Subject: Throwable tracked reconnaissance robot

Hello,

Our entry teams need a small tracked robot that one person can throw through a window and then drive by radio to look and listen before anyone goes in. We expect to take 500 a year.

It must survive a 5 m fall onto concrete in any attitude, thrown without accessories. If it lands on its back, it must get onto its tracks again by itself. We want 2.6 kg. For carrying, it has to fit a pouch of 300 x 250 x 120 mm; anything that stands higher may come off. When it drives, the top of the antenna should be at least 250 mm above the floor, or we lose the link behind furniture.

It should reach 1.4 m/s on a flat floor, climb a 30 degree ramp with an accessory on board, and run for 6 hours of mixed watching and driving on one charge. It will go through puddles and be hosed down, so it needs IP67, and it works in air of up to 45 °C.

The operator needs live video to both ends and both sides, thermal video to one end, white light and light that people can't see, and sound in both directions. It should also sense a drop ahead and walls beside it.

Our accessories weigh up to 0.23 kg and sit on top. They fix with four M3 screws on a 90 x 40 mm rectangle, draw up to 0.7 A at 14.8 V nominal, and talk over I2C through a four-pole M8 plug.

Please send us a proposal.

Regards

The designer's answer:

**What the fall asks for**

The fall decides more than the driving does. At 2.6 kg, 5 m is 128 J. My first mass list is already near 3 kg, so I size for 2.97 x 9.81 x 5, or about 145 J.

With stiff wheels, little but the track's 6.5 mm lugs could give way. Crushed to half their height, they would stop the robot with a mean force of 145 J / 3.25 mm = 45 kN. Padding the hull would need the same travel again outside the tracks, and the pouch has no room for it. So the wheels become the springs. Each is hard TPU, 83.4 mm across, with nine curved spokes 6 mm thick between a hub ring of 13.5 mm radius and a rim of 35.7 mm inner radius. That leaves 22 mm to fold into.

I estimate 12.6 mm of travel and 5.4 kN a wheel in a level landing, and 7 kN a wheel when two wheels take it on an end. Four times 5.4 kN on 2.97 kg is about 740 g. I take 5 kN along an axle for a landing on the side. On two axles that needs at least 145 J / 10 kN = 14.5 mm of give; where it comes from has to be worked out. All of this needs drop tests.

The hull must therefore stay well inside the lugs. Its belly is 20 mm up and its roof 13.5 mm below the top of the tracks. Button heads on the payload cover would be the highest points, 13 mm below, and clear the floor by less than half a millimetre. So its screws are countersunk and end under the roof's level, and the roof itself would clear the floor by 13.5 - 12.6 = 0.9 mm. A tenth more travel uses that up, and warm TPU is softer, so the spokes' stiffness has to be worked out up to 45 °C.

**Getting back on its tracks**

A body that drives either way up would need no righting gear, but its antenna would lie underneath, and the brief wants it 250 mm up. So I fit a pair of flippers, 176 mm from axle to tip against a wheelbase of 165 mm. They can fold under the body and stand it on end.

Holding the whole robot with an accessory from the flipper axle takes 31.4 N x 82.5 mm = 2.6 N m, with the weight at mid-wheelbase. A 22 mm gearmotor of 2.2 N m, through 18 and 40 teeth at 95 %, gives 4.6 N m.

A blow of only 36 N at a flipper's tip makes 6.3 N m, and the gearhead stands 3.3 x 2.22 x 0.95 = 7 N m. So the 40-tooth gear is the disc of a slip clutch: 930 N x 2 faces x 0.3 x 11.3 mm = 6.3 N m. The angle magnet sits on the axle, so a slip doesn't lose the position.

One axle runs through the hull, turns both flippers and carries the idler wheels. The flippers are nylon, cranked so that their roots lie in the wheels' dishes. Three thin links join root to blade and yield to a blow from the side. Overall width is 225 mm.

**Axles and tracks**

All wheels run on 12 mm axles of 420 stainless at 48 HRC. On an end landing, 7 kN x 21.5 mm to the middle of the hull's bush, over 168 mm³, is about 900 MPa; the steel yields near 1300. A 10 mm axle would see over 1500. Small ball bearings would dent, so the axles run in greased bronze bushes behind double-lip seals. Side loads go from the hub's 26 mm flange through an acetal washer into the hull's boss: 5 kN on 210 mm² is 24 MPa.

A corded belt would need a tensioner, and the idlers share the flippers' axle, which can't shift to tighten it. I use a plain TPU belt, 38 mm wide, stretched about 1 % over the wheels. That gives roughly 30 N a span against a peak pull of 21 N. Stretched TPU relaxes, so the tension that stays has to be measured.

**Fitting the drives between the walls**

Two 22 x 47 mm motors end to end would fill 94 of the 114 mm between the walls and leave 10 mm a side. A gear train with a plate on each side needs 24.5 mm. So the motors lie one above the other in one casing, each facing its own side.

Two spur stages, 14:68 and 15:75, make 24.3:1. At 8700 rpm that is 358 rpm, and with 270 mm of belt a turn, 1.6 m/s. Rated torque is 22 mN m x 24.3 x 0.9 = 0.48 N m a side, or 22 N at both tracks. The ramp needs 15.7 N. Magnets on the output gears are read from the drive board, so no wire crosses a turning joint.

**Hull, cover and what they carry**

The hull holds two pairs of axle bushes in line and takes every landing. At 500 a year I mill it from 7075-T6: a die casting would need its own tool and a weaker alloy. Side walls are 2 mm, thinned to 1.3 mm between the axles and thickened to 3.5 mm round the bosses. Inside corners suit the cutter, and the pocket comes last, so the walls are thin only at the end. Motor casing and flipper bracket are milled from the same alloy, on hardened dowels, because an end landing puts 4.9 kN on the inner bush.

The top cover has ribs, guides and leaning faces, so it is moulded in glass-filled nylon. Outside the payload cover its roof is 4 mm thick, and it props on the motor casing. Ten M3 screws squeeze a 3 mm silicone seal by 0.7 mm. Wheels, tracks, flippers, gear guards and battery cover are moulded too. Gears are hobbed, the drive gears from case-hardening steel.

The battery is eight 18650 cells, 14.8 V and 5.6 Ah, between the two drives. At 740 g its 385 g press with 2.8 kN, so it lies in foam under a screwed cover.

The end cameras look 28 degrees up from leaning faces. With a 90 degree high lens they see the floor from about 0.3 m. The thermal camera, 71 degrees high, sees it only from 0.6 m. Radio, lamp and the track motors' bridges pass their heat into the metal through gap pads.

The antenna stands on a rubber mast that folds in a landing and unscrews for the pouch. It has to fold outward over the near end of the hull. If it folds over the roof or a track, the landing pinches it. A landing with that end low pushes it over the roof, where the wheels' travel leaves only 13.5 - 12.6 = 0.9 mm. A 10 mm antenna that held there would take the load off the wheels and put it on the roof. So mast and antenna must be made so thin and pliant that a fold to any side harms neither them nor the roof, which has to be worked out and drop-tested.

**Building and opening it**

Bushes, drive seals and end fittings go into the hull first. The drive module is built aside and lowered onto its dowels, then the stub axles are pushed in from outside through the output gears and clipped. The flipper drive follows, then its axle, the battery, the boards and the cover. Flipper seals, wheels, tracks, flippers and mast go on last. The cover's leads have slack to lift it 100 mm. Changing the battery means unplugging the main board and lifting it out with the battery cover, on which it sits.

**Against the brief**

- Pouch: met; 267 x 225 x 102 mm with the mast off.
- Mass 2.6 kg: missed. Hull and contents 1850 g, tracks 290, drive wheels 350, idlers 160 and flippers 320 make about 2.97 kg. I see no cheap cure for 370 g: will the buyer take 2.97 kg, or what may be left out?
- 5 m fall: missed while a landing can pinch the mast; the rest to be worked out as above and tested, above all the roof's clearance and the mast.
- Righting: torque met, 4.6 against 2.6 N m; the full turn to be tested. Clutch wear lowers the slip torque, so it needs checking in service.
- Antenna height: met, 285 mm.
- Speed: met by calculation at 14.8 V, 1.6 m/s; to be tested on a nearly empty battery.
- Ramp: torque met, with 41 N at peak against 15.7 N and the tracks' drag; grip to be tested.
- 6 hours: 83 Wh allows a mean of 13.8 W; to be tested.
- IP67 and 45 °C: to be tested, and so is hosing down, which IP67 alone doesn't cover.
- Video: met at both ends, with thermal at one. To the sides it is only partly met: those cameras look out through a slot about 30 degrees high, between the track's upper run and the stowed flipper, which is the price of keeping them inside the tracks. Turning the flippers back clears the view below but not above; will the buyer accept turning an end camera that way?
- White light at one end, infrared at both, microphone and exciter, drop and wall sensors: fitted. The drop sensors meet the floor only 46.5 mm ahead of the front axle, so the speed from which it can still stop has to be worked out. An 850 nm infrared lamp would show a faint red glow to anyone who looks straight at it, so both ends have 940 nm LEDs, whose light people can't see. The end cameras have no infrared filter, but still see less by them, so test the range.
- Accessories: screws and current met, with four blind M3 inserts at 90 x 40 mm and a sealed socket with a 1 A fuse for their 0.7 A. I2C isn't shown: the main board's circuit has to be drawn. Button heads on the payload cover would stand 0.6 mm above the roof and foul a flat base. The countersunk heads stand 0.5 mm above their plate, at 87.4 + 0.5 = 87.9 mm, and the roof is at 88.5 mm, so a flat base clears them by 0.6 mm. The socket lies between the inserts, where a closed base would cover it: where do the buyer's accessories have their plug?
- 500 a year: the processes suit it; not costed.

**Still open**

The model that follows doesn't have these yet:

- Thinner, more pliant mast and antenna: release waits for them, for the main board's circuit, for the sums still to be worked out, and for the buyer's three answers.

design.py (build123d, millimetres) builds the pieces and their assembly, and ends with product, the parts list, where each made piece names the folder of its shop programs. Its other words: bodies: what moves as one, the first standing still; joins: how the copies of a body hold; joints: a tree, each at 0 in the pose drawn; couples: gears, screws, belts and cables; rolls: how it runs on the floor; cables: drawn only; order: each copy with the way it comes from, and how far; show: about six seconds of the product at work; along: threaded on before the wire is fixed; yearly: how many are made in a year; spec: the ratings, loads, sizes and flows of such a product; drives: what moves each axis; tools: tool points with their payload. Part 1 of 4:

FILE: design.py
"""Throwable tracked reconnaissance robot. x runs along the axles, y toward the drive end, z up."""
import functools
import math

from build123d import *


# Running gear
WHEELBASE = 165
FRONT_Y, REAR_Y = WHEELBASE / 2, -WHEELBASE / 2
TRACK_X, TRACK_W, BELT_R, BELT_T = 83, 38, 44.5, 3.8
BELT_PRELOAD = 1  # on the radius: the belt is stretched 1.1 % over the wheels, which is 29 N a span against a pull of 21 N
BELT_IN = BELT_R - BELT_T
WHEEL_R, WHEEL_W, RIM_T = BELT_IN + BELT_PRELOAD, 34, 6
RIM_LIP, RIM_GROOVE, RIM_GROOVE_DEEP = 1.8, 2, 8
LUG_H, LUG_L, LUG_FOOT, LUG_TOP, LUG_ROUND, LUG_INSET = 6.5, 22, 6, 4, 4, 0.8
AXLE_Z = BELT_R + LUG_H
BELT_PITCH, WHEEL_TEETH, WHEEL_SLIDES = 7.5, 36, 4
BELT_TEETH = round(2 * WHEELBASE / BELT_PITCH) + WHEEL_TEETH
TOOTH_H, TOOTH_W, TOOTH_FOOT, TOOTH_TOP, POCKET_PLAY = 3, 10, 4.6, 1.4, 0.3
SPOKES, SPOKE_T, SPOKE_ARC_R, SPOKE_OFFSET = 9, 6, 26, 24
HUB_X, HUB_L, HUB_AF, HUB_END_D, HUB_END_L, HUB_RING_R = 70, 17, 19, 18, 3.5, 13.5
HUB_FLANGE_T, HUB_RECESS = 3, (20.2, 1.1)  # the recess takes the stub's collar or the idler bush's flange
AXLE_D, RUNNING_PLAY, BUSH_D = 12, 0.03, 14  # all three axles, and the seat of their bushes
UNDER_LIPS, RAMP_L = 11, 2  # what passes a seal is no thicker than this, and a ramp of 14 degrees opens the lips
JOURNAL_D = AXLE_D - RUNNING_PLAY
KEY_W, KEY_L, KEY_SINK, KEYWAY_TO = 4, 10, 2.5, 7.8  # DIN 6885

# Flipper, in its own frame: x toward the tip, z outward from the back of its root
FLIPPER_X, FLIPPER_DROOP = 94.5, 2.3
FLIPPER_L, FLIPPER_W, FLIPPER_TIP_W, FLIPPER_HEEL, FLIPPER_HEEL_R = 176, 56, 17, 20, 10
LINK_T, CRANK_L, CRANK_H = 4, 48, 14
VALLEY, BLADE_T, BLADE_BACK, RIB_T = 4, 2.8, 9, 1.8
SLOT_Y, SLOT_W, SLOT_FROM, SLOT_TO = 12.5, 2.2, -2, 43
INSERT_AF, INSERT_END_D, INSERT_END_L, INSERT_L, INSERT_TOP, INSERT_BOSS_R = 17, 15, 1.4, 7.4, 1, 11.3
RETAINER_D, RETAINER_T, RETAINER_THREAD, RETAINER_L, RETAINER_KEY = 16, 3, 5, 9, 2.5

# Hull
BELLY_Z, RIM_Z, SIDE_X, END_Y, HULL_CORNER, BELLY_CHAMFER = 20, 70.5, 59, 109, 5, 8
FLANGE_X, FLANGE_Y, FLANGE_T, FLANGE_CORNER = 61.5, 111.5, 3.2, 8
IN_X, IN_Y, FLOOR_Z, DECK_Z, LEDGE_Y, POCKET_R = 57, 106.5, 21.5, 28, 100, 5.5
SIDE_SCREW_X, SIDE_SCREW_YS, CORNER_SCREW, COLUMN_R = 58.5, (-58, 0, 58), (55.5, 105.5), 5.4
SIDE_SCREWS = [(s * SIDE_SCREW_X, y) for s in (-1, 1) for y in SIDE_SCREW_YS]
CORNER_SCREWS = [(s * CORNER_SCREW[0], e * CORNER_SCREW[1]) for s in (-1, 1) for e in (-1, 1)]
COVER_SCREWS = SIDE_SCREWS + CORNER_SCREWS
EAR_W, EAR_Z = 8, 61  # metal under the side screws
GROOVE_LAND, GROOVE_W, GROOVE_DEEP, SEAL_W, SEAL_H = 0.9, 2.3, 2.3, 1.5, 3
PANEL_SIZE, PANEL_Z, PANEL_DEEP = (116, 30), 42, 0.7  # the side walls are thinned between the axles
BOSS_D, BOSS_X, LIP_SEAL_D, LIP_SEAL_W = 26, 69, 19, 3
COLLAR_D, COLLAR_X = 38, 60.5  # the wall is thicker round each boss, for a landing on the side
BUSH_X, BUSH_L, BUSH_FLANGE_D, BUSH_FLANGE_T = 64.8, 7.5, 17, 1
AXLE_SEAT = [(LIP_SEAL_D, BUSH_X), (BUSH_D, IN_X)]  # bore and the x where it ends: seal and bush
LAMP_Z, LAMP_H, LAMP_R, LAMP_WINDOWS = 63, 7, 2.5, [(0, 25), (23, 10)]  # x and width: white, infrared
FITTING_X, FITTING_Z, FITTING_D = 23.5, 49.5, 8
WARD_D, WARD_BORE, WARD_H = 14, 11, 4.5  # the hull's rings, in which switch and charge port lie sunk
VENT_AT, MICROPHONE_AT, VENT_THREAD, MICROPHONE_D = (0, 42), (13, 39), 6, 6
CLIFF_X, SENSOR_D, SENSOR_L, SENSOR_FLANGE, SENSOR_FLANGE_T = 48.9, 8, 10, 10, 0.8
CLIFF_Y, CLIFF_Z = END_Y - BELLY_CHAMFER / 2, BELLY_Z + BELLY_CHAMFER / 2
LEAD_IN, BOND = 0.3, 0.1
SHUT_OFF = 3  # the lean of a moulding's openings, where its mould's halves shut on each other

# Battery bay
BATTERY_Y, CELL_D, PACK_L = -6, 18.6, 70
FOAM_T, FOAM_SQUEEZE = 3, 1
BAY_L = 4 * CELL_D + 2 * (FOAM_T - FOAM_SQUEEZE)
CELL_YS = [BATTERY_Y + (k - 1.5) * CELL_D for k in range(4)]
SCALLOP_R, SCALLOP_Z, PLINTH_X, PLINTH_Z = 10, 22.5, 28, 24.5
CUSHION_T, CUSHION_SQUEEZE, CUSHION_ANGLE = 2.5, 0.8, 70
CELL_Z = SCALLOP_Z + CUSHION_T - CUSHION_SQUEEZE
CROSS_WALL_T, CROSS_WALL_Z, CROSS_BOSS_X, CROSS_BOSS_R = 2, 40, 42.5, 3.5
CROSS_WALL_YS = [BATTERY_Y + e * (BAY_L + CROSS_WALL_T) / 2 for e in (-1, 1)]
BATTERY_SCREWS = [(s * CROSS_BOSS_X, y) for s in (-1, 1) for y in CROSS_WALL_YS]
LID_T, LID_SKIRT_T, LID_SKIRT_Z, LID_EAR_T, LID_EAR_EDGE = 2.5, 3, 24.8, 4, 3
KERB_X, KERB_T = 40.5, 2  # the lower edges of the battery cover's side skirts bear on the kerb and on the radio's plinth
LID_Z = CELL_Z + 2 * CELL_D + FOAM_T - FOAM_SQUEEZE
RADIO_X, RADIO_SIZE, RADIO_PLINTH_L = -47.5, (10, 28, 34), 43
RADIO_SCREWS = [(RADIO_X, BATTERY_Y + e * 17.5) for e in (-1, 1)]

# Top cover
LEDGE_Z, TOP_Z, COVER_X, COVER_Y, COVER_T, COVER_DRAFT, FACET_T = 73, 88.5, 59.5, 111, 2.2, 2, 2.5
ROOF_T, PROP_YS = 4, (54, 70.5)
FACET_LEAN, FACET_X, NOTCH_Y = 28, 38, -73
FRONT_NOTCH, SCALLOP_X = (50.5, 100.5), 54.5
PORT_Z = (LEDGE_Z + TOP_Z) / 2
PORT_Y = COVER_Y - (PORT_Z - LEDGE_Z) * math.tan(math.radians(FACET_LEAN))
PORT_XS, PORT_D, PORT_L = (0, -17), 14, 9
PORT_RING, THERMAL_RING = (15.5, 1.2), (16, 1.7)  # diameter and height; both stay under the roof's top
DIMPLES = [(-32, -3, 5), (19, -2, 2)]  # on the lit facet: x, height above the ports, diameter
CAMERA_W, CAMERA_L, CAMERA_PLAY, GUIDE_Y, GUIDE_Z = 14, 7, 0.2, 88, 74
WINDOW_D, WINDOW_T, PORT_BORE, LENS_THREAD, LENS_PITCH, LENS_THREAD_L = 12.5, 1, 10.5, 12, 0.5, 6.3
SIDE_PORT_Z, SIDE_CAMERA_Y, WALL_SENSOR_Y = LEDGE_Z + SENSOR_FLANGE / 2 + BOND, 17, 33
HATCH_SIZE, HATCH_T, HATCH_Z, HATCH_GAP, HATCH_RIM, HATCH_PAD_D, GASKET_T = (70, 58), 1.5, 84.5, 1.4, 8.5, 6.5, 2
HATCH_SCREWS = [(s * 30.5, e * 24.5) for s in (-1, 1) for e in (-1, 1)]
COUNTERSUNK_H, HATCH_SINK = 1.86, 1.36  # an M3 head, and how deep it sinks: flush, its cone would come through the thin plate
PAYLOAD_THREADS, PAYLOAD_SOCKET_AT = [(s * 45, e * 20) for s in (-1, 1) for e in (-1, 1)], (-18.5, 0)
MELT_IN_D, MELT_IN_L, MELT_IN_HOLE = 4, 4, 5.4  # M3 inserts
MAST_AT, MAST_Z, MAST_TOP, MAST_FOOT_D, MAST_TOP_D = (-49.5, -85), 80, 207, 18.8, 12.5
WELL_D, WELL_BORE, WELL_RIB_T, WELL_DRAFT = 20, 16.2, 2, 1  # the socket in which the mast stands
ANTENNA_D, ANTENNA_TOP, ANTENNA_SEAM, ANTENNA_SPIGOT = 10, 285, 236, 7.5
SMA_D, SMA_FLAT, SMA_L, PLUG_D, PLUG_Z = 6.35, 2.7, 4.5, 13, 74  # SMA, 1/4-36

# Track drives
FIRST_STAGE, SECOND_STAGE, FLIPPER_STAGE = (0.5, 14, 68), (0.6, 15, 75), (0.8, 18, 40)  # module, pinion, wheel
SHIFT, BACKLASH = 0.3, 0.08  # both in modules


def centres(stage):
    return stage[0] * (stage[1] + stage[2]) / 2


def polar(centre, radius, angle):
    return centre[0] + radius * math.cos(math.radians(angle)), centre[1] + radius * math.sin(math.radians(angle))


LAY_Y, MOTOR_ANGLE = FRONT_Y - centres(SECOND_STAGE), 49
MOTOR_AT = {s: polar((LAY_Y, AXLE_Z), centres(FIRST_STAGE), s * MOTOR_ANGLE) for s in (-1, 1)}
MOTOR_D, MOTOR_L, MOTOR_PILOT, MOTOR_SHAFT, MOTOR_PCD, MOTOR_PLAY, ARCH_PLAY = 22, 47, 10, 3.17, 17, 0.2, 0.5
CHEEK_IN, CHEEK_OUT, WEB_T, FOOT_T, FOOT_R = 27, 32, 3, 5.5, 6.5
CASING_BACK, CASING_FRONT, CASING_STEP_Y, CASING_TOP, SHELF_Z = 38, 96, 82.5, 84, 61.5
LAND_D, LAND_H = 4.6, 1.2  # the motor boards touch metal only under their screws
BOARD_Z = SHELF_Z + LAND_H
POST_R, POST_ANGLE, POST_D, SPIGOT_D, SPIGOT_L = 22.5, 128, 7, 4.5, 1
POSTS = [polar((0, 0), POST_R, s * POST_ANGLE) for s in (-1, 1)]
PLATE_X, PLATE_T = 46, 5.5
FIRST_X, SECOND_X, FIRST_W, SECOND_W = 33, 38.7, 3.5, 4.5
SLIP, END_FLOAT = 0.01, 0.3  # the layshafts slide into their bearings, whose outer rings are pressed in
LAY_SEAT, LAY_BEARING = 5.5, (4, 9, 4)
LAY_JOURNAL = LAY_BEARING[0] - SLIP
LAY_BEARING_SEAT = LAY_BEARING[1] - 0.01  # N7
INNER_D, INNER_BUSH_D, INNER_BUSH_L, INNER_FLANGE_D = 9, 11, 8, 14  # the stub's inner journal and its bush
GEAR_FROM, GEAR_TO, GEAR_HUB_D, GEAR_FLAT = CHEEK_OUT + END_FLOAT, PLATE_X, 16, 4.6
GEAR_SEAT_X, NEST_PLAY = CHEEK_IN + INNER_BUSH_L + END_FLOAT / 2, 0.4
MAGNET, MAGNET_X = (14, 18, 4), GEAR_FROM + 1
CLIP_GROOVE, CLIP_D, CLIP_T = 7, 14, 0.9  # DIN 6799
STUB_FROM, STUB_TO, STUB_FILLET, CLIP_X = 23.3, 86.7, 0.5, CHEEK_IN - BUSH_FLANGE_T - END_FLOAT / 2 - CLIP_T
GUARD_T, GUARD_R, GUARD_SHORT_X, CLIFF_LEAD_Y = 1.2, 24, 38, 94.6
PAD_XS, FOOT_SCREW_X, FOOT_DOWEL_X = (12.5, 27), 22.5, 16.5  # casing and bracket are held close beside their axle's bushes
CASING_FOOT_YS = (45, 91)
CASING_SCREWS = [(s * FOOT_SCREW_X, y) for s in (-1, 1) for y in CASING_FOOT_YS]
CASING_DOWELS = [(s * FOOT_DOWEL_X, CASING_FOOT_YS[1]) for s in (-1, 1)]

# Flipper drive
AXLE_END_D, AXLE_FLAT, FLAT_PLAY = 10.2, 4, 0.03
INSERT_X = FLIPPER_X + INSERT_TOP - INSERT_L
AXLE_END = INSERT_X + INSERT_L - 0.3
GEARMOTOR_ANGLE, GEARMOTOR_L, GEARMOTOR_PILOT, GEARMOTOR_SHAFT, GEARMOTOR_FLAT = -46, 72, 12, 6, 2.5
GEARMOTOR_AT = polar((REAR_Y, AXLE_Z), centres(FLIPPER_STAGE), GEARMOTOR_ANGLE)
GEARMOTOR_SPIN = 55
UPRIGHT_XS, UPRIGHT_T, BRACKET_BACK, BRACKET_FRONT, BRACKET_LOW = (-33, 28), 5, -94.5, -49, 22
UPRIGHT_FACE, BRACKET_BAR_YS, BRACKET_FOOT_YS = UPRIGHT_XS[1] + UPRIGHT_T, (-84.5, -55), (-90.5, -52)
BRACKET_SCREWS = [(s * FOOT_SCREW_X, y) for s in (-1, 1) for y in BRACKET_FOOT_YS]
BRACKET_DOWELS = [(s * FOOT_DOWEL_X, BRACKET_FOOT_YS[0]) for s in (-1, 1)]
PINION_X, PINION_W, PINION_BUSH, PILOT_DEEP = 39.5, 7.5, (8, 10, 4), 1
PINION_PLATE_X, PINION_PLATE_T, PINION_PLATE_R, PINION_POST_R, PINION_POST_ANGLE = 47.5, PINION_BUSH[2], 7, 13, 25
PINION_POSTS = [polar((0, 0), s * PINION_POST_R, PINION_POST_ANGLE) for s in (-1, 1)]
CLUTCH_X, CLUTCH_W, CLUTCH_D, SLEEVE_D, SLEEVE_PITCH, SLEEVE_AF, SLEEVE_TO = 40, 6.5, 28, 16, 1, 14.4, 56.3
LINING_T, PRESSURE_T, CLUTCH_NUT, CLUTCH_PIN, CLUTCH_PIN_X = 1, 1.5, (19, 3), (2.5, 26), 36.6
DISC_SPRING, DISC_SPRING_FREE, DISC_SPRING_H = (16.3, 31.5, 1.25), 2.15, 1.88  # DIN 2093 B 31.5: bore, diameter, thickness; free and fitted height
PRESSURE_X = CLUTCH_X + CLUTCH_W + LINING_T
DISC_SPRING_X = PRESSURE_X + PRESSURE_T
FLIPPER_MAGNET_X = -19
IDLER_BUSH_L, IDLER_FLANGE_D, THRUST_BORE, THRUST_T = 6, 20, 12.3, 0.8

# Boards: x from and to, y from and to, underside
BOARD_T, BOARD_CORNER = 1.6, 1.5
MACHINE_HOLE, TAPPING_HOLE = 2.2, 2.4
MAIN_BOARD = (-42, 42, -42, 31, LID_Z + LID_T + 2.5)
MAIN_SCREWS = [(s * 30, sum(MAIN_BOARD[2:4]) / 2 + e * 22) for s in (-1, 1) for e in (-1, 1)]
DRIVE_BOARD = (-37.5, 37.5, 83, 105.5, BOARD_Z)
DRIVE_SCREWS = [(s * (CHEEK_IN + CHEEK_OUT) / 2, 93) for s in (-1, 1)]
FLIPPER_BOARD = (-33.5, 33.5, -86, -49, BOARD_Z)
FLIPPER_SCREWS = [(x + UPRIGHT_T / 2, y) for x in UPRIGHT_XS for y in (-74, -52.5)]
LENS_XS, LENS_H, LENS_T, LENS_BOSS_XS, LENS_BOSS_L = (-21, 36.5), 10, 1.5, (-17.5, 33), 4.5
LAMP_TAB_W, LAMP_TAB_H, LAMP_PAD = 28, 8, (26, 7, 6.5)  # the lamp board's tab reaches under the lens, where a gap pad leads its heat to the hull

# Keyed sockets on the boards: x, y and kind; the two "side" sockets face the board's edge, the others face up
# On each board, leads share a kind of plug and a pin count only where they share the pin-out
SOCKET_H = {"GH": 4.2, "Clasp": 4.7, "PH": 6, "XH": 7, "VH": 10.9, "side": 4.5}
VH_PITCH, XH_PITCH, PH_PITCH, GH_PITCH, CLASP_PITCH, SIDE_PLUG_L = 3.96, 2.5, 2, 1.25, 1, 10
MAIN_SOCKETS = {"switch": (-34, -37.5, "GH"), "thermal camera": (-21, -37.5, "GH"), "rear camera": (-8, -37.5, "GH"), "flipper": (4.5, -37.5, "PH"), "microphone": (16, -37.5, "GH"),
                "lamp": (24.5, -37.5, "Clasp"), "charge": (34.5, -37.5, "PH"), "battery": (42, -14, "side"), "radio": (-37.5, -4, "GH"), "exciter": (21, 7, "Clasp"),
                "left camera": (-37.5, SIDE_CAMERA_Y, "GH"), "right camera": (37.5, SIDE_CAMERA_Y, "GH"), "left wall": (-37.5, 26, "Clasp"), "right wall": (37.5, 26, "Clasp"),
                "drive power": (-18, 31, "side"), "drive data": (-7, 26.5, "GH"), "front camera": (4.5, 26.5, "GH"), "infrared lamp": (17, 26.5, "Clasp"), "payload": (9, 13, "GH")}
DRIVE_SOCKETS = {"power": (-15, 98.5, "VH"), "data": (-11, 86.8, "GH"), "right motor": (-29.5, 101, "XH"), "left motor": (29.5, 101, "XH"), "left cliff": (-22, 86.8, "Clasp"), "right cliff": (22, 86.8, "Clasp")}
FLIPPER_SOCKETS = {"link": (4.5, -55, "PH"), "motor": (-23.5, -63, "XH")}
LAMP_SOCKET_X = 19

UP = (Align.CENTER, Align.CENTER, Align.MIN)
DOWN = (Align.CENTER, Align.CENTER, Align.MAX)
PITCH = {2: 0.4, 2.5: 0.45, 3: 0.5, 5: 0.8}


# ---------------------------------------------------------------- features that many pieces use

def outline(points):
    """A flat face through corners (x, y) or (x, y, radius)."""
    with BuildSketch(mode=Mode.PRIVATE) as sketch:
        corners = [p[:2] for p in points]
        area = sum(a[0] * b[1] - a[1] * b[0] for a, b in zip(corners, corners[1:] + corners[:1]))
        Polygon(*(corners if area > 0 else corners[::-1]), align=None)
        for x, y, radius in (p for p in points if len(p) > 2):
            fillet(sketch.vertices().sort_by_distance((x, y, 0))[0], radius)
    return sketch.sketch


def turned(profile):
    """A round solid about z from its half section (radius, z)."""
    with BuildPart(mode=Mode.PRIVATE) as part:
        with BuildSketch(Plane.XZ):
            add(outline(profile))
        revolve(axis=Axis.Z)
    return part.part


def prism(plane, points, start, end, taper=0):
    """An outline on a plane, extruded from start to end along its normal, and drafted by taper, which narrows it toward end."""
    with BuildPart(mode=Mode.PRIVATE) as part:
        with BuildSketch(plane.offset(start)):
            add(outline(points))
        extrude(amount=end - start)
        if taper:
            walls = [f for f in part.faces() if abs(f.normal_at().dot(plane.z_dir)) < 0.5]
            draft(walls, plane.offset(start), taper if end > start else -taper)
    return part.part


def steps(*runs, lead=LEAD_IN):
    """One side of a stepped shaft from runs (diameter, from, to), chamfered at both ends."""
    side = [(d / 2, z) for d, a, b in runs for z in (a, b)]
    (r0, z0), (r1, z1) = side[0], side[-1]
    return [(r0 - lead, z0), (r0, z0 + lead), *side[1:-1], (r1, z1 - lead), (r1 - lead, z1)]


def shaft(side):
    return [(0, side[0][1]), *side, (0, side[-1][1])]


def sleeve(side, bore, lead=LEAD_IN):
    """Half section of a bored piece with a lead-in at both mouths."""
    z0, z1, r = side[0][1], side[-1][1], bore / 2
    return [*side, (r + lead, z1), (r, z1 - lead), (r, z0 + lead), (r + lead, z0)]


def ring(bore, d, z0, z1):
    return [(bore / 2, z0), (d / 2, z0), (d / 2, z1), (bore / 2, z1)]


def drill_depth(d, thread):
    """Full-diameter depth of the tap drill under a thread of that length."""
    return thread + 1.6 * PITCH[d]


@functools.cache
def tapped(d, thread, drilled=None):
    """A blind tapped hole, mouth at the origin, going down."""
    r, deep = (d - PITCH[d]) / 2, drilled or drill_depth(d, thread)
    return turned([(0, 0), (d / 2, 0), (d / 2, -thread), (r, -thread), (r, -deep), (0, -deep - 0.6 * r)])


@functools.cache
def pin_hole(d, deep):
    """A blind reamed hole with its drill point."""
    return turned([(0, 0), (d / 2, 0), (d / 2, -deep), (d / 2 - 0.1, -deep), (d / 2 - 0.1, -deep - 0.6), (0, -deep - 0.6 - 0.6 * (d / 2 - 0.1))])


def flatted(d, flat):
    """Section of a bore with one flat, that far out on +x."""
    with BuildSketch(mode=Mode.PRIVATE) as section:
        Circle(d / 2)
        with Locations((flat, 0)):
            Rectangle(d, d, align=(Align.MIN, Align.CENTER), mode=Mode.SUBTRACT)
    return section.sketch


def tip_d(module, teeth, shift=0):
    return module * (teeth + 2 + 2 * shift)


def gear(module, teeth, shift=0):
    """Section of an involute gear, 20 degrees, with a tooth on +x."""
    pressure, pitch = math.radians(20), module * teeth / 2
    base, tip = pitch * math.cos(pressure), tip_d(module, teeth, shift) / 2
    root = tip - 2.25 * module
    involute = lambda a: math.tan(a) - a
    thick = module * (math.pi / 2 + 2 * shift * math.tan(pressure) - BACKLASH)
    half = lambda r: math.degrees(thick / 2 / pitch + involute(pressure) - involute(math.acos(min(base / r, 1))))
    flank = [root, (root + tip) / 2, tip]
    edges = []
    for k in range(teeth):
        at = lambda r, angle: (*polar((0, 0), r, k * 360 / teeth + angle), 0)
        edges += [Edge.make_three_point_arc(*[at(r, -half(r)) for r in flank]),
                  Edge.make_line(at(tip, -half(tip)), at(tip, half(tip))),
                  Edge.make_three_point_arc(*[at(r, half(r)) for r in flank[::-1]]),
                  Edge.make_line(at(root, half(root)), at(root, 360 / teeth - half(root)))]
    return Face(Wire(edges))


def across(side, x, y=0, z=0, spin=0):
    """The place of a piece whose z points outward on that side, its x turned by spin from +y toward +z."""
    way = polar((0, 0), 1, spin)
    return Location(Plane((side * x, y, z), x_dir=(0, *way), z_dir=(side, 0, 0)))


def on_end(x, z, out=0):
    """A place on the lit end's face, z pointing outward."""
    return Location(Plane((x, -END_Y - out, z), x_dir=(1, 0, 0), z_dir=(0, -1, 0)))


def on_facet(end, x, out=0):
    """A place on the cover's leaning facet at that end, z pointing outward."""
    way = polar((0, 0), 1, FACET_LEAN)
    return Location(Plane((-end * x, end * PORT_Y, PORT_Z), x_dir=(-end, 0, 0), z_dir=(0, end * way[0], way[1])).offset(out))


def on_side(side, y):
    """A place on the cover's drafted side wall, z pointing outward."""
    way = polar((0, 0), 1, COVER_DRAFT)
    x = COVER_X - (SIDE_PORT_Z - LEDGE_Z) * math.tan(math.radians(COVER_DRAFT))
    return Location(Plane((side * x, y, SIDE_PORT_Z), x_dir=(0, 1, 0), z_dir=(side * way[0], 0, way[1])))


def on_chamfer(side):
    """The place of a cliff sensor, which looks down ahead."""
    return Location(Plane((side * CLIFF_X, CLIFF_Y, CLIFF_Z), x_dir=(1, 0, 0), z_dir=(0, 1, -1)))


def at_height(points, z):
    return [Location((x, y, z)) for x, y in points]


# ---------------------------------------------------------------- hull

def hull_pocket(half_length, corner, columns, grow=0):
    """Plan of the hull's pocket, which passes inside the screw columns."""
    with BuildSketch(mode=Mode.PRIVATE) as plan:
        Rectangle(2 * (IN_X + grow), 2 * (half_length + grow))
        with Locations(*columns):
            Circle(COLUMN_R - grow, mode=Mode.SUBTRACT)
        fillet(plan.vertices(), corner + grow)
    return plan.sketch


def seal_band(start, width):
    """A band that runs round the pocket's rim, inside the screws."""
    with BuildSketch(mode=Mode.PRIVATE) as band:
        add(hull_pocket(IN_Y, POCKET_R, COVER_SCREWS, 0))
        inner = offset(amount=start, mode=Mode.PRIVATE)
        offset(amount=start + width)
        add(inner, mode=Mode.SUBTRACT)
    return band.sketch


def pad(x0, x1, root, tip):
    """Plan of a pad that runs along y out of a wall, flared by the cutter's radius."""
    flare, back = POCKET_R + 0.2, root - math.copysign(0.5, tip - root)
    return [(x0 - flare, back), (x0 - flare, root), (x0, root, POCKET_R), (x0, tip, 3), (x1, tip, 3), (x1, root, POCKET_R), (x1 + flare, root), (x1 + flare, back)]


def cross_wall(y):
    with BuildSketch(mode=Mode.PRIVATE) as plan:
        with Locations((0, y)):
            Rectangle(2 * CROSS_BOSS_X, CROSS_WALL_T)
        with Locations((-CROSS_BOSS_X, y), (CROSS_BOSS_X, y)):
            Circle(CROSS_BOSS_R)
        fillet([v for v in plan.vertices() if abs(abs(v.Y - y) - CROSS_WALL_T / 2) < 0.01], POCKET_R)
    return plan.sketch


def cross_rib(y):
    """Plan of the low rib that ties a cross wall's boss to the side wall; behind the battery it runs into a screw column."""
    near, far, back = y + CROSS_BOSS_R, y - CROSS_BOSS_R, IN_X + 0.5
    side, reach = (IN_X, far - POCKET_R - 0.2) if y > BATTERY_Y else (SIDE_SCREW_X - COLUMN_R, SIDE_SCREW_YS[0])
    return [(CROSS_BOSS_X, far), (side, far, POCKET_R), (side, reach), (back, reach), (back, near + POCKET_R + 0.2), (IN_X, near + POCKET_R + 0.2), (IN_X, near, POCKET_R), (CROSS_BOSS_X, near)]


def ear(y):
    """Side view of the metal under a side screw."""
    top, half = RIM_Z - FLANGE_T, EAR_W / 2
    return [(y - half - 3.5, top + 1), (y - half - 3.5, top), (y - half, top, 3.2), (y - half, EAR_Z, 3), (y + half, EAR_Z, 3), (y + half, top, 3.2), (y + half + 3.5, top), (y + half + 3.5, top + 1)]


def collar(y):
    """Side view of the thicker wall round an axle's boss; it runs into the flange and the nearest ear."""
    top, ear_y, blend = RIM_Z - FLANGE_T, math.copysign(SIDE_SCREW_YS[-1], y), 3.2
    near = y - math.copysign(COLLAR_D / 2, y)
    with BuildSketch(mode=Mode.PRIVATE) as side:
        with Locations((y, AXLE_Z)):
            Circle(COLLAR_D / 2)
        add(outline([(ear_y, RIM_Z), (ear_y, EAR_Z), (near, EAR_Z, blend), (near, AXLE_Z), (y, AXLE_Z), (y, top), (2 * y - near, top), (2 * y - near, RIM_Z)]))
        fillet(side.vertices().sort_by_distance((y + (y - near) / 2, top, 0))[0], blend)
    return side.sketch


def seat_profile(seat):
    side, x = [(seat[0][0] / 2 + LEAD_IN, BOSS_X)], BOSS_X - LEAD_IN
    for d, to in seat:
        side, x = side + [(d / 2, x), (d / 2, to)], to
    return shaft(side)


COVER_THREAD, DECK_THREAD, DOWEL_D, DOWEL_L, DOWEL_SUNK = 7, 5.4, 4, 8, 4
DOWEL_TIGHT, DOWEL_SLIP = DOWEL_D - 0.02, DOWEL_D + 0.02
DECK_SCREWS = CASING_SCREWS + BRACKET_SCREWS + RADIO_SCREWS
DOWELS = CASING_DOWELS + BRACKET_DOWELS


def make_hull():
    with BuildPart() as hull:
        with BuildSketch(Plane.XY.offset(BELLY_Z)):
            RectangleRounded(2 * SIDE_X, 2 * END_Y, HULL_CORNER)
        extrude(amount=RIM_Z - BELLY_Z)
        for e in (-1, 1):
            wedge = [(e * (END_Y - BELLY_CHAMFER), BELLY_Z), (e * END_Y, BELLY_Z), (e * END_Y, BELLY_Z + BELLY_CHAMFER)]
            add(prism(Plane.YZ, wedge, -SIDE_X, SIDE_X), mode=Mode.SUBTRACT)
        with BuildSketch(Plane.XY.offset(RIM_Z)):
            RectangleRounded(2 * FLANGE_X, 2 * FLANGE_Y, FLANGE_CORNER)
        extrude(amount=-FLANGE_T)
        add([prism(Plane.YZ, ear(y), -FLANGE_X, FLANGE_X) for y in SIDE_SCREW_YS])
        with BuildSketch(Plane.YZ):
            add([collar(y) for y in (FRONT_Y, REAR_Y)])
        extrude(amount=COLLAR_X, both=True)
        with Locations((0, FRONT_Y, AXLE_Z), (0, REAR_Y, AXLE_Z)):
            Cylinder(BOSS_D / 2, 2 * BOSS_X, rotation=(0, 90, 0))
        with BuildSketch(*[Plane(across(s, SIDE_X, 0, PANEL_Z)) for s in (-1, 1)]):
            RectangleRounded(*PANEL_SIZE, POCKET_R)
        extrude(amount=-PANEL_DEEP, mode=Mode.SUBTRACT)
        with Locations(*[on_end(s * FITTING_X, FITTING_Z) for s in (-1, 1)]):
            add(turned(sleeve([(WARD_D / 2, 0), (WARD_D / 2, WARD_H - LEAD_IN), (WARD_D / 2 - LEAD_IN, WARD_H)], WARD_BORE)[:-2] + [(WARD_BORE / 2, 0)]))

        # The pocket, with a ledge over the chamfer at each end
        with BuildSketch(Plane.XY.offset(DECK_Z)):
            add(hull_pocket(IN_Y, POCKET_R, COVER_SCREWS))
        extrude(amount=RIM_Z - DECK_Z, mode=Mode.SUBTRACT)
        with BuildSketch(Plane.XY.offset(FLOOR_Z)):
            add(hull_pocket(LEDGE_Y, POCKET_R, SIDE_SCREWS))
        extrude(amount=DECK_Z - FLOOR_Z, mode=Mode.SUBTRACT)

        # Battery bay: two cross walls and a scalloped floor
        back, front = BATTERY_Y - BAY_L / 2, BATTERY_Y + BAY_L / 2
        with BuildSketch(Plane.XY.offset(FLOOR_Z)):
            with Locations((0, BATTERY_Y)):
                Rectangle(2 * (PLINTH_X + POCKET_R), BAY_L)
            with Locations(*[(s * (PLINTH_X + 2 * POCKET_R), BATTERY_Y) for s in (-1, 1)]):
                RectangleRounded(4 * POCKET_R, BAY_L, POCKET_R, mode=Mode.SUBTRACT)
        extrude(amount=PLINTH_Z - FLOOR_Z)
        with Locations(*[(0, y, SCALLOP_Z + SCALLOP_R) for y in CELL_YS]):
            Cylinder(SCALLOP_R, 2 * (PLINTH_X + POCKET_R), rotation=(0, 90, 0), mode=Mode.SUBTRACT)
        with BuildSketch(Plane.XY.offset(FLOOR_Z)):
            for y in CROSS_WALL_YS:
                add(cross_wall(y))
        extrude(amount=CROSS_WALL_Z - FLOOR_Z)

        # Pads for the motor casing, the flipper bracket and the radio, ribs from the cross walls to the sides, and the battery cover's kerb
        with BuildSketch(Plane.XY.offset(FLOOR_Z)):
            for root, tip in ((front + CROSS_WALL_T, CASING_FOOT_YS[0] + 4), (LEDGE_Y, CASING_FOOT_YS[1] - 4.5), (-LEDGE_Y, BRACKET_FOOT_YS[0] + 4.5), (back - CROSS_WALL_T, BRACKET_FOOT_YS[1] - 4)):
                add(outline(pad(*PAD_XS, root, tip)))
            for y in CROSS_WALL_YS:
                add(outline(cross_rib(y)))
            mirror(about=Plane.YZ)
            add(outline([(p[1], p[0], *p[2:]) for p in pad(BATTERY_Y - RADIO_PLINTH_L / 2, BATTERY_Y + RADIO_PLINTH_L / 2, -IN_X, -KERB_X)]))
            with Locations((KERB_X + KERB_T / 2, BATTERY_Y)):
                SlotOverall(RADIO_PLINTH_L, KERB_T, rotation=90)
        extrude(amount=DECK_Z - FLOOR_Z)

        with BuildSketch(Plane.XY.offset(RIM_Z)):
            add(seal_band(GROOVE_LAND, GROOVE_W))
        extrude(amount=-GROOVE_DEEP, mode=Mode.SUBTRACT)
        with Locations(*at_height(COVER_SCREWS, RIM_Z), *at_height(BATTERY_SCREWS, CROSS_WALL_Z)):
            add(tapped(3, COVER_THREAD), mode=Mode.SUBTRACT)
        with Locations(*at_height(DECK_SCREWS, DECK_Z)):
            add(tapped(3, DECK_THREAD), mode=Mode.SUBTRACT)
        with Locations(*at_height(DOWELS, DECK_Z)):
            add(pin_hole(DOWEL_TIGHT, DOWEL_SUNK), mode=Mode.SUBTRACT)
        with Locations(*[across(s, 0, y, AXLE_Z) for s in (-1, 1) for y in (FRONT_Y, REAR_Y)]):
            add(turned(seat_profile(AXLE_SEAT)), mode=Mode.SUBTRACT)

        # The lit end: lamp windows, switch, charge port, vent and microphone
        with BuildSketch(Plane.XZ.offset(IN_Y)):
            for x, width in LAMP_WINDOWS:
                with Locations((x, LAMP_Z)):
                    RectangleRounded(width, LAMP_H, LAMP_R)
            with Locations((-FITTING_X, FITTING_Z), (FITTING_X, FITTING_Z)):
                Circle((FITTING_D + BOND) / 2)
            with Locations(VENT_AT):
                Circle(VENT_THREAD / 2)
            with Locations(MICROPHONE_AT):
                Circle((MICROPHONE_D + BOND) / 2)
        extrude(amount=END_Y - IN_Y, mode=Mode.SUBTRACT)
        with Locations(on_chamfer(-1), on_chamfer(1)):
            Cylinder((SENSOR_D + BOND) / 2, SENSOR_L + 2, align=DOWN, mode=Mode.SUBTRACT)
    return hull.part


def make_cover_seal():
    """Tall and soft, it presses with 0.5 N a mm: of its 0.7 of squeeze, 0.55 stay in the middle of the lit end, where there is no screw."""
    with BuildPart() as seal:
        with BuildSketch():
            add(seal_band(GROOVE_LAND + (GROOVE_W - SEAL_W) / 2, SEAL_W))
        extrude(amount=SEAL_H)
    return seal.part


# ---------------------------------------------------------------- top cover

def cover_plan(inset):
    """Plan of the cover's raised part: notched at the corners, scalloped at the side screws."""
    x, y, r = COVER_X - inset, COVER_Y + 3, 3.5 - inset
    half = [(FACET_X - inset, -y), (FACET_X - inset, NOTCH_Y + inset, 4 + inset), (x, NOTCH_Y + inset, r + 2)]
    for at in SIDE_SCREW_YS:
        wide, narrow = 6 + inset / 2, 3.5 + inset / 2
        half += [(x, at - wide, r), (SCALLOP_X - inset, at - narrow, 2 + inset), (SCALLOP_X - inset, at + narrow, 2 + inset), (x, at + wide, r)]
    half += [(x, FRONT_NOTCH[1] - inset, r), (FRONT_NOTCH[0] - inset, FRONT_NOTCH[1] - inset, 3 + inset), (FRONT_NOTCH[0] - inset, y)]
    return half + [(-p[0], *p[1:]) for p in half[::-1]]


def facet_y(z, inset=0):
    lean = math.radians(FACET_LEAN)
    return COVER_Y - (z - LEDGE_Z) * math.tan(lean) - inset / math.cos(lean)


def slab(size, corner, z0, z1, taper=COVER_DRAFT, at=(0, 0)):
    """A drafted block with round corners, of that size at z0."""
    corners = [(at[0] + s * size[0] / 2, at[1] + e * size[1] / 2, corner) for s, e in ((-1, -1), (1, -1), (1, 1), (-1, 1))]
    return prism(Plane.XY, corners, z0, z1, taper)


def grown(size, by):
    return size[0] + 2 * by, size[1] + 2 * by


def well_flare(z):
    return (z - LEDGE_Z) * math.tan(math.radians(WELL_DRAFT))


@functools.cache
def cover_outside():
    with BuildPart() as skin:
        add(prism(Plane.XY, cover_plan(0), LEDGE_Z, TOP_Z, COVER_DRAFT))
        side = [(-COVER_Y, LEDGE_Z), (COVER_Y, LEDGE_Z), (facet_y(TOP_Z), TOP_Z), (-facet_y(TOP_Z), TOP_Z)]
        add(prism(Plane.YZ, side, -FLANGE_X, FLANGE_X), mode=Mode.INTERSECT)
        fillet(skin.faces().sort_by(Axis.Z)[-1].edges(), 1)
        add(slab((2 * FLANGE_X, 2 * FLANGE_Y), FLANGE_CORNER, RIM_Z, LEDGE_Z, 1))
        # Nick in the edge behind the mast, and dimples in the lit facet
        add(slab((6, 7), 1, TOP_Z, TOP_Z - 4.5, at=(-FACET_X - 1.6, -99)), mode=Mode.SUBTRACT)
        for x, up, d in DIMPLES:
            with Locations(on_facet(-1, x) * Pos(0, up)):
                Cone(d / 8, d / 2, d / 6, align=DOWN, mode=Mode.SUBTRACT)
        # The mast's socket, ribbed to both walls of the notch, is low enough for the folded mast to lie under the roof's level
        x, y = MAST_AT
        reach = WELL_D / 2 + 1
        add([slab(size, 0.4, LEDGE_Z, MAST_Z - 1, WELL_DRAFT, at) for size, at in (((4, WELL_RIB_T), (x + reach, y)), ((WELL_RIB_T, 5), (x, y + reach)))])
        with Locations((x, y, LEDGE_Z)):
            Cone(WELL_D / 2, WELL_D / 2 - well_flare(MAST_Z), MAST_Z - LEDGE_Z, align=UP)
            Cone(WELL_BORE / 2, WELL_BORE / 2 + well_flare(MAST_Z), MAST_Z - LEDGE_Z, align=UP, mode=Mode.SUBTRACT)
        # Recess for the payload cover
        add(slab(grown(HATCH_SIZE, 0.5), 5.5, TOP_Z, HATCH_Z), mode=Mode.SUBTRACT)
        # The payload cover is screwed down on these pads, which set its gasket's squeeze
        with Locations(*at_height(HATCH_SCREWS, HATCH_Z)):
            Cylinder(HATCH_PAD_D / 2, HATCH_GAP, align=UP)
    return skin.part


@functools.cache
def cover_room():
    """The hollow of the cover, less its ribs and bosses."""
    ceiling, knee, pitch = TOP_Z - ROOF_T, LEDGE_Z + 3.5, PORT_XS[0] - PORT_XS[1]
    with BuildPart() as room:
        add(prism(Plane.XY, cover_plan(COVER_T + 0.1), RIM_Z, ceiling, COVER_DRAFT))
        half = [(facet_y(knee, FACET_T) + 0.2, RIM_Z), (facet_y(knee, FACET_T), knee), (facet_y(ceiling, FACET_T), ceiling)]
        add(prism(Plane.YZ, half + [(-y, z) for y, z in half[::-1]], -FLANGE_X, FLANGE_X), mode=Mode.INTERSECT)
        add(slab(grown(HATCH_SIZE, 0.5 + COVER_T), 7.5, ceiling, HATCH_Z - COVER_T), mode=Mode.SUBTRACT)
        with Locations(*at_height(HATCH_SCREWS, HATCH_Z - COVER_T)):
            Cone(3.3, 3.45, 3.4, align=DOWN, mode=Mode.SUBTRACT)
        with Locations(*at_height(PAYLOAD_THREADS, ceiling)):
            Cone(3.9, 4, MELT_IN_HOLE + 1 - ROOF_T, align=DOWN, mode=Mode.SUBTRACT)
        # The roof bears on the motor casing's cheeks and web through these lands
        for x, width in ((-(CHEEK_IN + CHEEK_OUT) / 2, CHEEK_OUT - CHEEK_IN), (0, WEB_T), ((CHEEK_IN + CHEEK_OUT) / 2, CHEEK_OUT - CHEEK_IN)):
            add(slab((width + 0.5, PROP_YS[1] - PROP_YS[0]), 0.8, ceiling, CASING_TOP, 1, (x, sum(PROP_YS) / 2)), mode=Mode.SUBTRACT)
        # Guides on both sides of each camera's square body keep its image level
        for end, x in ((-1, -1.5), (-1, -0.5), (-1, 0.5), (1, -0.5), (1, 0.5)):
            size = (pitch - CAMERA_W - CAMERA_PLAY, COVER_Y - GUIDE_Y)
            add(slab(size, 0.8, ceiling, GUIDE_Z, 0.6, (x * pitch, end * (COVER_Y + GUIDE_Y) / 2)), mode=Mode.SUBTRACT)
    return room.part


@functools.cache
def cover_openings():
    """What passes through the cover from above: screws, inserts, the mast's connector and the payload opening."""
    with BuildPart() as holes:
        with Locations(*at_height(COVER_SCREWS, RIM_Z)):
            Cylinder(1.7, LEDGE_Z - RIM_Z, align=UP)
        with BuildSketch(Plane.XY.offset(RIM_Z)):
            with Locations(MAST_AT):
                add(flatted(SMA_D + 0.15, SMA_FLAT + 0.08))
        extrude(amount=LEDGE_Z - RIM_Z)
        with Locations(*at_height(HATCH_SCREWS, HATCH_Z + HATCH_GAP), *at_height(PAYLOAD_THREADS, TOP_Z)):
            Cylinder(MELT_IN_D / 2, MELT_IN_HOLE, align=DOWN)
        add(slab(grown(HATCH_SIZE, -HATCH_RIM), 4, HATCH_Z, HATCH_Z - COVER_T))
    return holes.part


def cover_ports():
    """Place, diameter and depth of each port."""
    ends = [(on_facet(e, x), PORT_D + BOND, 6) for e in (-1, 1) for x in PORT_XS]
    sides = [(on_side(s, y), SENSOR_D + BOND, 4) for s in (-1, 1) for y in (SIDE_CAMERA_Y, WALL_SENSOR_Y)]
    return ends + sides


def make_top_cover():
    with BuildPart() as cover:
        add(cover_outside())
        add(cover_room(), mode=Mode.SUBTRACT)
        add(cover_openings(), mode=Mode.SUBTRACT)
        for place, d, deep in cover_ports():
            with Locations(place):
                Cylinder(d / 2, deep, align=DOWN, mode=Mode.SUBTRACT)
    return cover.part


def make_payload_cover():
    with BuildPart() as plate:
        with BuildSketch():
            RectangleRounded(*HATCH_SIZE, 5)
            with Locations(*HATCH_SCREWS):
                Circle(1.7, mode=Mode.SUBTRACT)
            with Locations(PAYLOAD_SOCKET_AT):
                Circle((FITTING_D + BOND) / 2, mode=Mode.SUBTRACT)
        extrude(amount=HATCH_T)
        with Locations(*at_height(HATCH_SCREWS, HATCH_T)):
            Cone(1.5, 1.5 + HATCH_SINK, HATCH_SINK, align=DOWN, mode=Mode.SUBTRACT)
    return plate.part


def make_payload_gasket():
    with BuildPart() as gasket:
        with BuildSketch():
            RectangleRounded(*HATCH_SIZE, 5)
            RectangleRounded(*grown(HATCH_SIZE, -HATCH_RIM), 4, mode=Mode.SUBTRACT)
            with Locations(*HATCH_SCREWS):
                Circle(HATCH_PAD_D / 2 + 0.2, mode=Mode.SUBTRACT)
        extrude(amount=GASKET_T)
    return gasket.part


WINDOW_SUNK = 1.8


def port_section(ring_d, ring_t):
    """Outside and inside of a barrel that holds a window in front and an M12 x 0.5 lens mount behind."""
    seat, mouth, core = ring_t - WINDOW_SUNK, WINDOW_D / 2 + 0.05, (LENS_THREAD - LENS_PITCH) / 2
    inside = [(mouth + 0.4, ring_t), (mouth, ring_t - 0.4), (mouth, seat), (PORT_BORE / 2, seat), (PORT_BORE / 2, seat - 0.8),
              (core, seat - 0.8), (core, LENS_THREAD_L - PORT_L), (LENS_THREAD / 2, LENS_THREAD_L - PORT_L), (LENS_THREAD / 2, -PORT_L)]
    return steps((PORT_D, -PORT_L, 0), (ring_d, 0, ring_t)), inside


def make_port_barrel():
    outside, inside = port_section(*PORT_RING)
    return turned(outside + inside)


def make_thermal_barrel():
    outside, inside = port_section(*THERMAL_RING)
    return turned(outside + inside)


def make_lamp_lens():
    """Its two panes stand through the end wall; the lamp board is screwed to its back."""
    wall = END_Y - IN_Y
    with BuildPart() as lens:
        add(slab((LENS_XS[1] - LENS_XS[0], LENS_H), 2, 0, -LENS_T, at=(sum(LENS_XS) / 2, 0)))
        for x, width in LAMP_WINDOWS:
            add(slab(grown((width, LAMP_H), -BOND), LAMP_R - BOND, 0, wall, 1, (x, 0)))
            add(slab(grown((width, LAMP_H), -1.4), 1.2, -LENS_T, wall - LENS_T, 1, (x, 0)), mode=Mode.SUBTRACT)
        with Locations(*[(x, 0, -LENS_T) for x in LENS_BOSS_XS]):
            Cone(2.2, 2.35, LENS_BOSS_L, align=DOWN)
            with Locations((0, 0, -LENS_BOSS_L)):
                Cylinder(0.9, LENS_BOSS_L + 0.7, align=UP, mode=Mode.SUBTRACT)
    return lens.part


MAST_H, PLUG_L = MAST_TOP - MAST_Z, MAST_Z - PLUG_Z
MAST_BORE = [(ANTENNA_SPIGOT / 2 + 0.05, MAST_H), (ANTENNA_SPIGOT / 2 + 0.05, MAST_H - 14), (3.6, MAST_H - 44), (PLUG_D / 2 + 0.05, 0), (PLUG_D / 2 + 0.05, -PLUG_L)]


def make_mast():
    """A rubber tube that folds under the robot when it lands on its back: 7.1 thick with its lead, in the 8.5 between the plug and the roof's level.
    Its shoulder stands on the socket's rim, and its spigot in the socket."""
    spigot = [(WELL_BORE / 2 - 0.05 + well_flare(z), z - MAST_Z) for z in (PLUG_Z, MAST_Z)]
    return turned([*spigot, (MAST_FOOT_D / 2, 0), (MAST_TOP_D / 2, MAST_H, 1), *MAST_BORE])

# ---------------------------------------------------------------- tracks and wheels

def on_belt(station):
    """The place on the belt's inside that lies so many teeth along the belt from the top of the drive wheel; z is across, x points outward."""
    run, turn = round(WHEELBASE / BELT_PITCH), WHEEL_TEETH // 2
    lap, k = divmod(station % BELT_TEETH, run + turn)
    place = Pos(FRONT_Y - min(k, run) * BELT_PITCH, 0) * Rot(0, 0, 90 + max(k - run, 0) * 360 / WHEEL_TEETH) * Pos(BELT_IN, 0)
    return Rot(0, 0, 180 * lap) * place


def belt_tooth(play=0, off=0):
    """A tooth that points from the belt to the wheel's centre; with play, the pocket that takes it.
    Where a pocket lies so far off its mould slide's pull that one flank would hook, that flank leans 1 degree past the pull"""
    flank, deep = (TOOTH_FOOT - TOOTH_TOP) / 2 / TOOTH_H, TOOTH_H + play
    tip = TOOTH_FOOT / 2 - flank * deep + play / 2
    mouth = lambda s: s * (tip + (deep + 0.5) * max(flank, math.tan(math.radians(1 - s * off))))
    return prism(Plane.XY, [(0.5, mouth(-1)), (0.5, mouth(1)), (-deep, tip), (-deep, -tip)], -TOOTH_W / 2 - play, TOOTH_W / 2 + play)


def belt_lug():
    with BuildPart(mode=Mode.PRIVATE) as lug:
        foot, top = BELT_T - 0.5, BELT_T + LUG_H
        add(prism(Plane.XY, [(foot, -LUG_FOOT / 2), (top, -LUG_TOP / 2, 1.2), (top, LUG_TOP / 2, 1.2), (foot, LUG_FOOT / 2)], -LUG_L / 2, LUG_L / 2))
        add(prism(Plane.XZ, [(foot, -LUG_L / 2), (top, 0.7 - LUG_L / 2, LUG_ROUND), (top, LUG_L / 2 - 0.7, LUG_ROUND), (foot, LUG_L / 2)], -LUG_FOOT, LUG_FOOT), mode=Mode.INTERSECT)
    return lug.part


def make_track():
    """A belt with two staggered rows of lugs, and teeth inside that drive and guide it."""
    row = TRACK_W / 2 - LUG_INSET - LUG_L / 2
    with BuildPart() as track:
        with BuildSketch():
            SlotCenterToCenter(WHEELBASE, 2 * BELT_R)
            SlotCenterToCenter(WHEELBASE, 2 * BELT_IN, mode=Mode.SUBTRACT)
        extrude(amount=TRACK_W / 2, both=True)
        with Locations(*[on_belt(k) for k in range(BELT_TEETH)]):
            add(belt_tooth())
        with Locations(*[on_belt(2 * k - 0.5) * Pos(0, 0, row if k % 2 else -row) for k in range(BELT_TEETH // 2)]):
            add(belt_lug())
    return track.part


def hex_piece(af, end_d, end_l, length):
    """A length of hexagon bar, turned round at both ends, so that what is moulded over it can neither turn nor slide."""
    with BuildPart(mode=Mode.PRIVATE) as piece:
        Cylinder(end_d / 2, length, align=UP)
        with BuildSketch(Plane.XY.offset(end_l)):
            RegularPolygon(af / 2, 6, major_radius=False)
        extrude(amount=length - 2 * end_l)
    return piece.part


HUB_HEX = (HUB_FLANGE_T + HUB_END_L, HUB_L - HUB_END_L)


def hub_body():
    """A hexagon between two necks holds the wheel. The flange is as wide as the hull's boss, and takes a landing on the side through the thrust washer."""
    with BuildPart(mode=Mode.PRIVATE) as body:
        Cylinder(BOSS_D / 2, HUB_FLANGE_T, align=UP)
        with Locations((0, 0, HUB_FLANGE_T)):
            add(hex_piece(HUB_AF, HUB_END_D, HUB_END_L, HUB_L - HUB_FLANGE_T))
    return body.part


def hub_bore(d):
    """Half section of a hub's hollow, from the flange's face."""
    recess, deep = HUB_RECESS
    return [(recess / 2, 0), (recess / 2, deep), (d / 2 + 2 * LEAD_IN, deep), (d / 2, deep + 2 * LEAD_IN), (d / 2, HUB_L - LEAD_IN), (d / 2 + LEAD_IN, HUB_L)]


def bore_tool(d, length):
    """A through bore with a lead-in at both mouths."""
    return turned(shaft([(d / 2 + LEAD_IN, 0), (d / 2, LEAD_IN), (d / 2, length - LEAD_IN), (d / 2 + LEAD_IN, length)]))


def make_wheel_hub():
    with BuildPart() as hub:
        add(hub_body())
        add(turned(shaft(hub_bore(AXLE_D))), mode=Mode.SUBTRACT)
        Box(KEYWAY_TO, KEY_W, HUB_L, align=(Align.MIN, Align.CENTER, Align.MIN), mode=Mode.SUBTRACT)
    return hub.part


def make_idler_hub():
    with BuildPart() as hub:
        add(hub_body())
        add(turned(shaft(hub_bore(BUSH_D))), mode=Mode.SUBTRACT)
    return hub.part


HUB_Z = HUB_X - TRACK_X


def spoke_gap():
    """The opening between two spiral spokes, drafted both ways from mid-width."""
    with BuildSketch(mode=Mode.PRIVATE) as spoke:
        with Locations((SPOKE_OFFSET, 0)):
            Circle(SPOKE_ARC_R + SPOKE_T / 2)
            Circle(SPOKE_ARC_R - SPOKE_T / 2, mode=Mode.SUBTRACT)
        split(bisect_by=Plane.XZ)
    with BuildSketch(mode=Mode.PRIVATE) as gaps:
        Circle(WHEEL_R - RIM_T)
        Circle(HUB_RING_R, mode=Mode.SUBTRACT)
        with PolarLocations(0, SPOKES):
            add(spoke.sketch, mode=Mode.SUBTRACT)
    plan = min(gaps.faces(), key=lambda face: len(face.edges()))
    plan = plan.fillet_2d(0.9, plan.vertices())
    with BuildPart(mode=Mode.PRIVATE) as gap:
        extrude(plan, amount=WHEEL_W / 2)
        draft(gap.faces().filter_by(Plane.XY, reverse=True), Plane.XY, -0.8)
        mirror(about=Plane.XY)
    return gap.part


@functools.cache
def wheel_blank():
    """The wheel without the room for its hub: a rim with tooth pockets on spiral springs, dished for the flipper's root."""
    half, inner = WHEEL_W / 2, WHEEL_R - RIM_T
    low, high = HUB_Z + HUB_FLANGE_T, HUB_Z + HUB_L - 0.5
    # A groove parts the rim's outer face into two lips, which fold over the flipper's root in a landing
    lip, floor = WHEEL_R - RIM_LIP, half - RIM_GROOVE_DEEP
    groove = [(lip, half), (lip - 0.15, floor, 0.6), (lip - RIM_GROOVE + 0.15, floor, 0.6), (lip - RIM_GROOVE, half)]
    with BuildPart() as wheel:
        add(turned([(0, low), (HUB_RING_R + 1, low), (inner - 6, -7), (inner + 0.5, -7), (WHEEL_R - 3, -9), (WHEEL_R - 2.8, -half, 0.8), (WHEEL_R, -half),
                    (WHEEL_R, half), *groove, (inner + 0.7, half, 0.8), (inner + 0.5, 8), (HUB_RING_R + 6, 8), (HUB_RING_R + 1, high), (0, high)]))
        with PolarLocations(0, SPOKES):
            add(spoke_gap(), mode=Mode.SUBTRACT)
        each_slide = WHEEL_TEETH // WHEEL_SLIDES
        for off in [(k - each_slide // 2) * 360 / WHEEL_TEETH for k in range(each_slide)]:
            with PolarLocations(WHEEL_R, WHEEL_SLIDES, off):
                add(belt_tooth(POCKET_PLAY, off), mode=Mode.SUBTRACT)
    return wheel.part


def make_wheel():
    with BuildPart() as wheel:
        add(wheel_blank())
        with Locations((0, 0, HUB_Z)):
            add(hub_body(), mode=Mode.SUBTRACT)
    return wheel.part


# ---------------------------------------------------------------- flippers

def flipper_plan(inset=0, start=None):
    w, tip = FLIPPER_W / 2 - inset, FLIPPER_TIP_W / 2 - inset
    half = [(-FLIPPER_HEEL, w, FLIPPER_HEEL_R), (CRANK_L, w, 12)] if start is None else [(start, w - (start - CRANK_L) * (w - tip) / (FLIPPER_L - CRANK_L))]
    half += [(FLIPPER_L - inset, tip, 3.5 - inset)]
    return half + [(p[0], -p[1], *p[2:]) for p in half[::-1]]


def flipper_back():
    """The back's line, seen from the edge: flat in the wheel's dish, up over the rim, then along the ribs."""
    rise, step = CRANK_H / CRANK_L, SLOT_TO + 1
    return [(-FLIPPER_HEEL - 30, 0), (0, 0), (step, step * rise), (step + 0.8, BLADE_BACK), (FLIPPER_L + 30, BLADE_BACK)]


def along_flipper(line, to):
    """All that lies between a line, seen from the flipper's edge, and the height to."""
    return prism(Plane.XZ, [*line, (line[-1][0], to), (line[0][0], to)], -FLIPPER_W, FLIPPER_W)


def valley(sink=0):
    """What lies above the blade's two faces, which slope from its edges to its middle."""
    top, slope = LINK_T + CRANK_H - sink, VALLEY / (FLIPPER_W / 2)
    floor = lambda x: top - slope * (FLIPPER_W / 2 + (FLIPPER_TIP_W - FLIPPER_W) / 2 * (x - CRANK_L) / (FLIPPER_L - CRANK_L))
    with BuildPart(mode=Mode.PRIVATE) as cutter:
        for x in (0, FLIPPER_L + 5):
            with BuildSketch(Plane.YZ.offset(x)):
                Polygon((0, floor(x)), (100, floor(x) + 100 * slope), (-100, floor(x) + 100 * slope), align=None)
        loft(ruled=True)
    return cutter.part


@functools.cache
def flipper_pockets():
    """The hollows between the ribs on the blade's back."""
    with BuildPart() as pockets:
        add(prism(Plane.XY, flipper_plan(2.4, CRANK_L - 1.4), BLADE_BACK, LINK_T + CRANK_H, 1))
        add(valley(BLADE_T), mode=Mode.SUBTRACT)
        rib = lambda at: [(at - RIB_T / 2 + 0.15, BLADE_BACK), (at + RIB_T / 2 - 0.15, BLADE_BACK), (at + RIB_T / 2, LINK_T + CRANK_H), (at - RIB_T / 2, LINK_T + CRANK_H)]
        add(prism(Plane.YZ, rib(0), CRANK_L, FLIPPER_L), mode=Mode.SUBTRACT)
        add([prism(Plane.XZ, rib(CRANK_L + 25 * k), -FLIPPER_W, FLIPPER_W) for k in range(1, 5)], mode=Mode.SUBTRACT)
    return pockets.part


def retainer_recess():
    floor, top = INSERT_TOP - 0.2, LINK_T + CRANK_H
    return turned([(0, floor), (RETAINER_D / 2 + 0.3, floor), (RETAINER_D / 2 + 0.7, top), (0, top)])


def insert_body():
    return hex_piece(INSERT_AF, INSERT_END_D, INSERT_END_L, INSERT_L)


@functools.cache
def flipper_blank():
    """Three springy links join the root to the blade, so that it yields to a blow from the side."""
    top, rise = LINK_T + CRANK_H, CRANK_H / CRANK_L
    with BuildPart() as flipper:
        add(prism(Plane.XY, flipper_plan(), 0, top + 1, 1))
        add(along_flipper(flipper_back(), -10), mode=Mode.SUBTRACT)
        add(along_flipper([(-FLIPPER_HEEL - 5, LINK_T), (0, LINK_T), (CRANK_L + 3, top + 3 * rise)], top + 5), mode=Mode.SUBTRACT)
        add(valley(), mode=Mode.SUBTRACT)
        # Bevel along the blade's edges
        for s in (-1, 1):
            edge = Vector(FLIPPER_L - CRANK_L, s * (FLIPPER_TIP_W - FLIPPER_W) / 2, 0)
            section = Plane((CRANK_L, s * FLIPPER_W / 2, top), x_dir=Vector(-edge.Y, edge.X, 0) * s, z_dir=edge * s)
            add(prism(section, [(0.5, -2.2), (0.5, 0.5), (-2.2, 0.5)], -s * 8, s * (edge.length + 3)), mode=Mode.SUBTRACT)
        # Groove along the valley, deepest at the tip
        for x, half, z in ((CRANK_L - 8, 0.5, top - VALLEY - 0.5), (FLIPPER_L + 1, 4.5, top - 3.2)):
            with BuildSketch(Plane.YZ.offset(x)):
                Polygon((0, z), (half + 2, top), (-half - 2, top), align=None)
        loft(ruled=True, mode=Mode.SUBTRACT)
        # The middle link is thinned where it hinges
        add(prism(Plane.XZ, [(0, LINK_T), (14, LINK_T + 14 * rise - 1.2), (33, LINK_T + 33 * rise), (0, top)], -SLOT_Y, SLOT_Y), mode=Mode.SUBTRACT)
        add(flipper_pockets(), mode=Mode.SUBTRACT)
        low = INSERT_TOP - INSERT_L + 0.5
        add(turned([(0, low), (INSERT_BOSS_R - 0.3, low, 1), (INSERT_BOSS_R, LINK_T - 0.5), (0, LINK_T - 0.5)]))
        add(retainer_recess(), mode=Mode.SUBTRACT)
        for s in (-1, 1):
            add(slab((SLOT_TO - SLOT_FROM, SLOT_W + 0.2), 0.8, top, -0.5, 0.7, ((SLOT_FROM + SLOT_TO) / 2, s * SLOT_Y)), mode=Mode.SUBTRACT)
    return flipper.part


def make_flipper():
    with BuildPart() as flipper:
        add(flipper_blank())
        with Locations((0, 0, INSERT_TOP - INSERT_L)):
            add(insert_body(), mode=Mode.SUBTRACT)
    return flipper.part
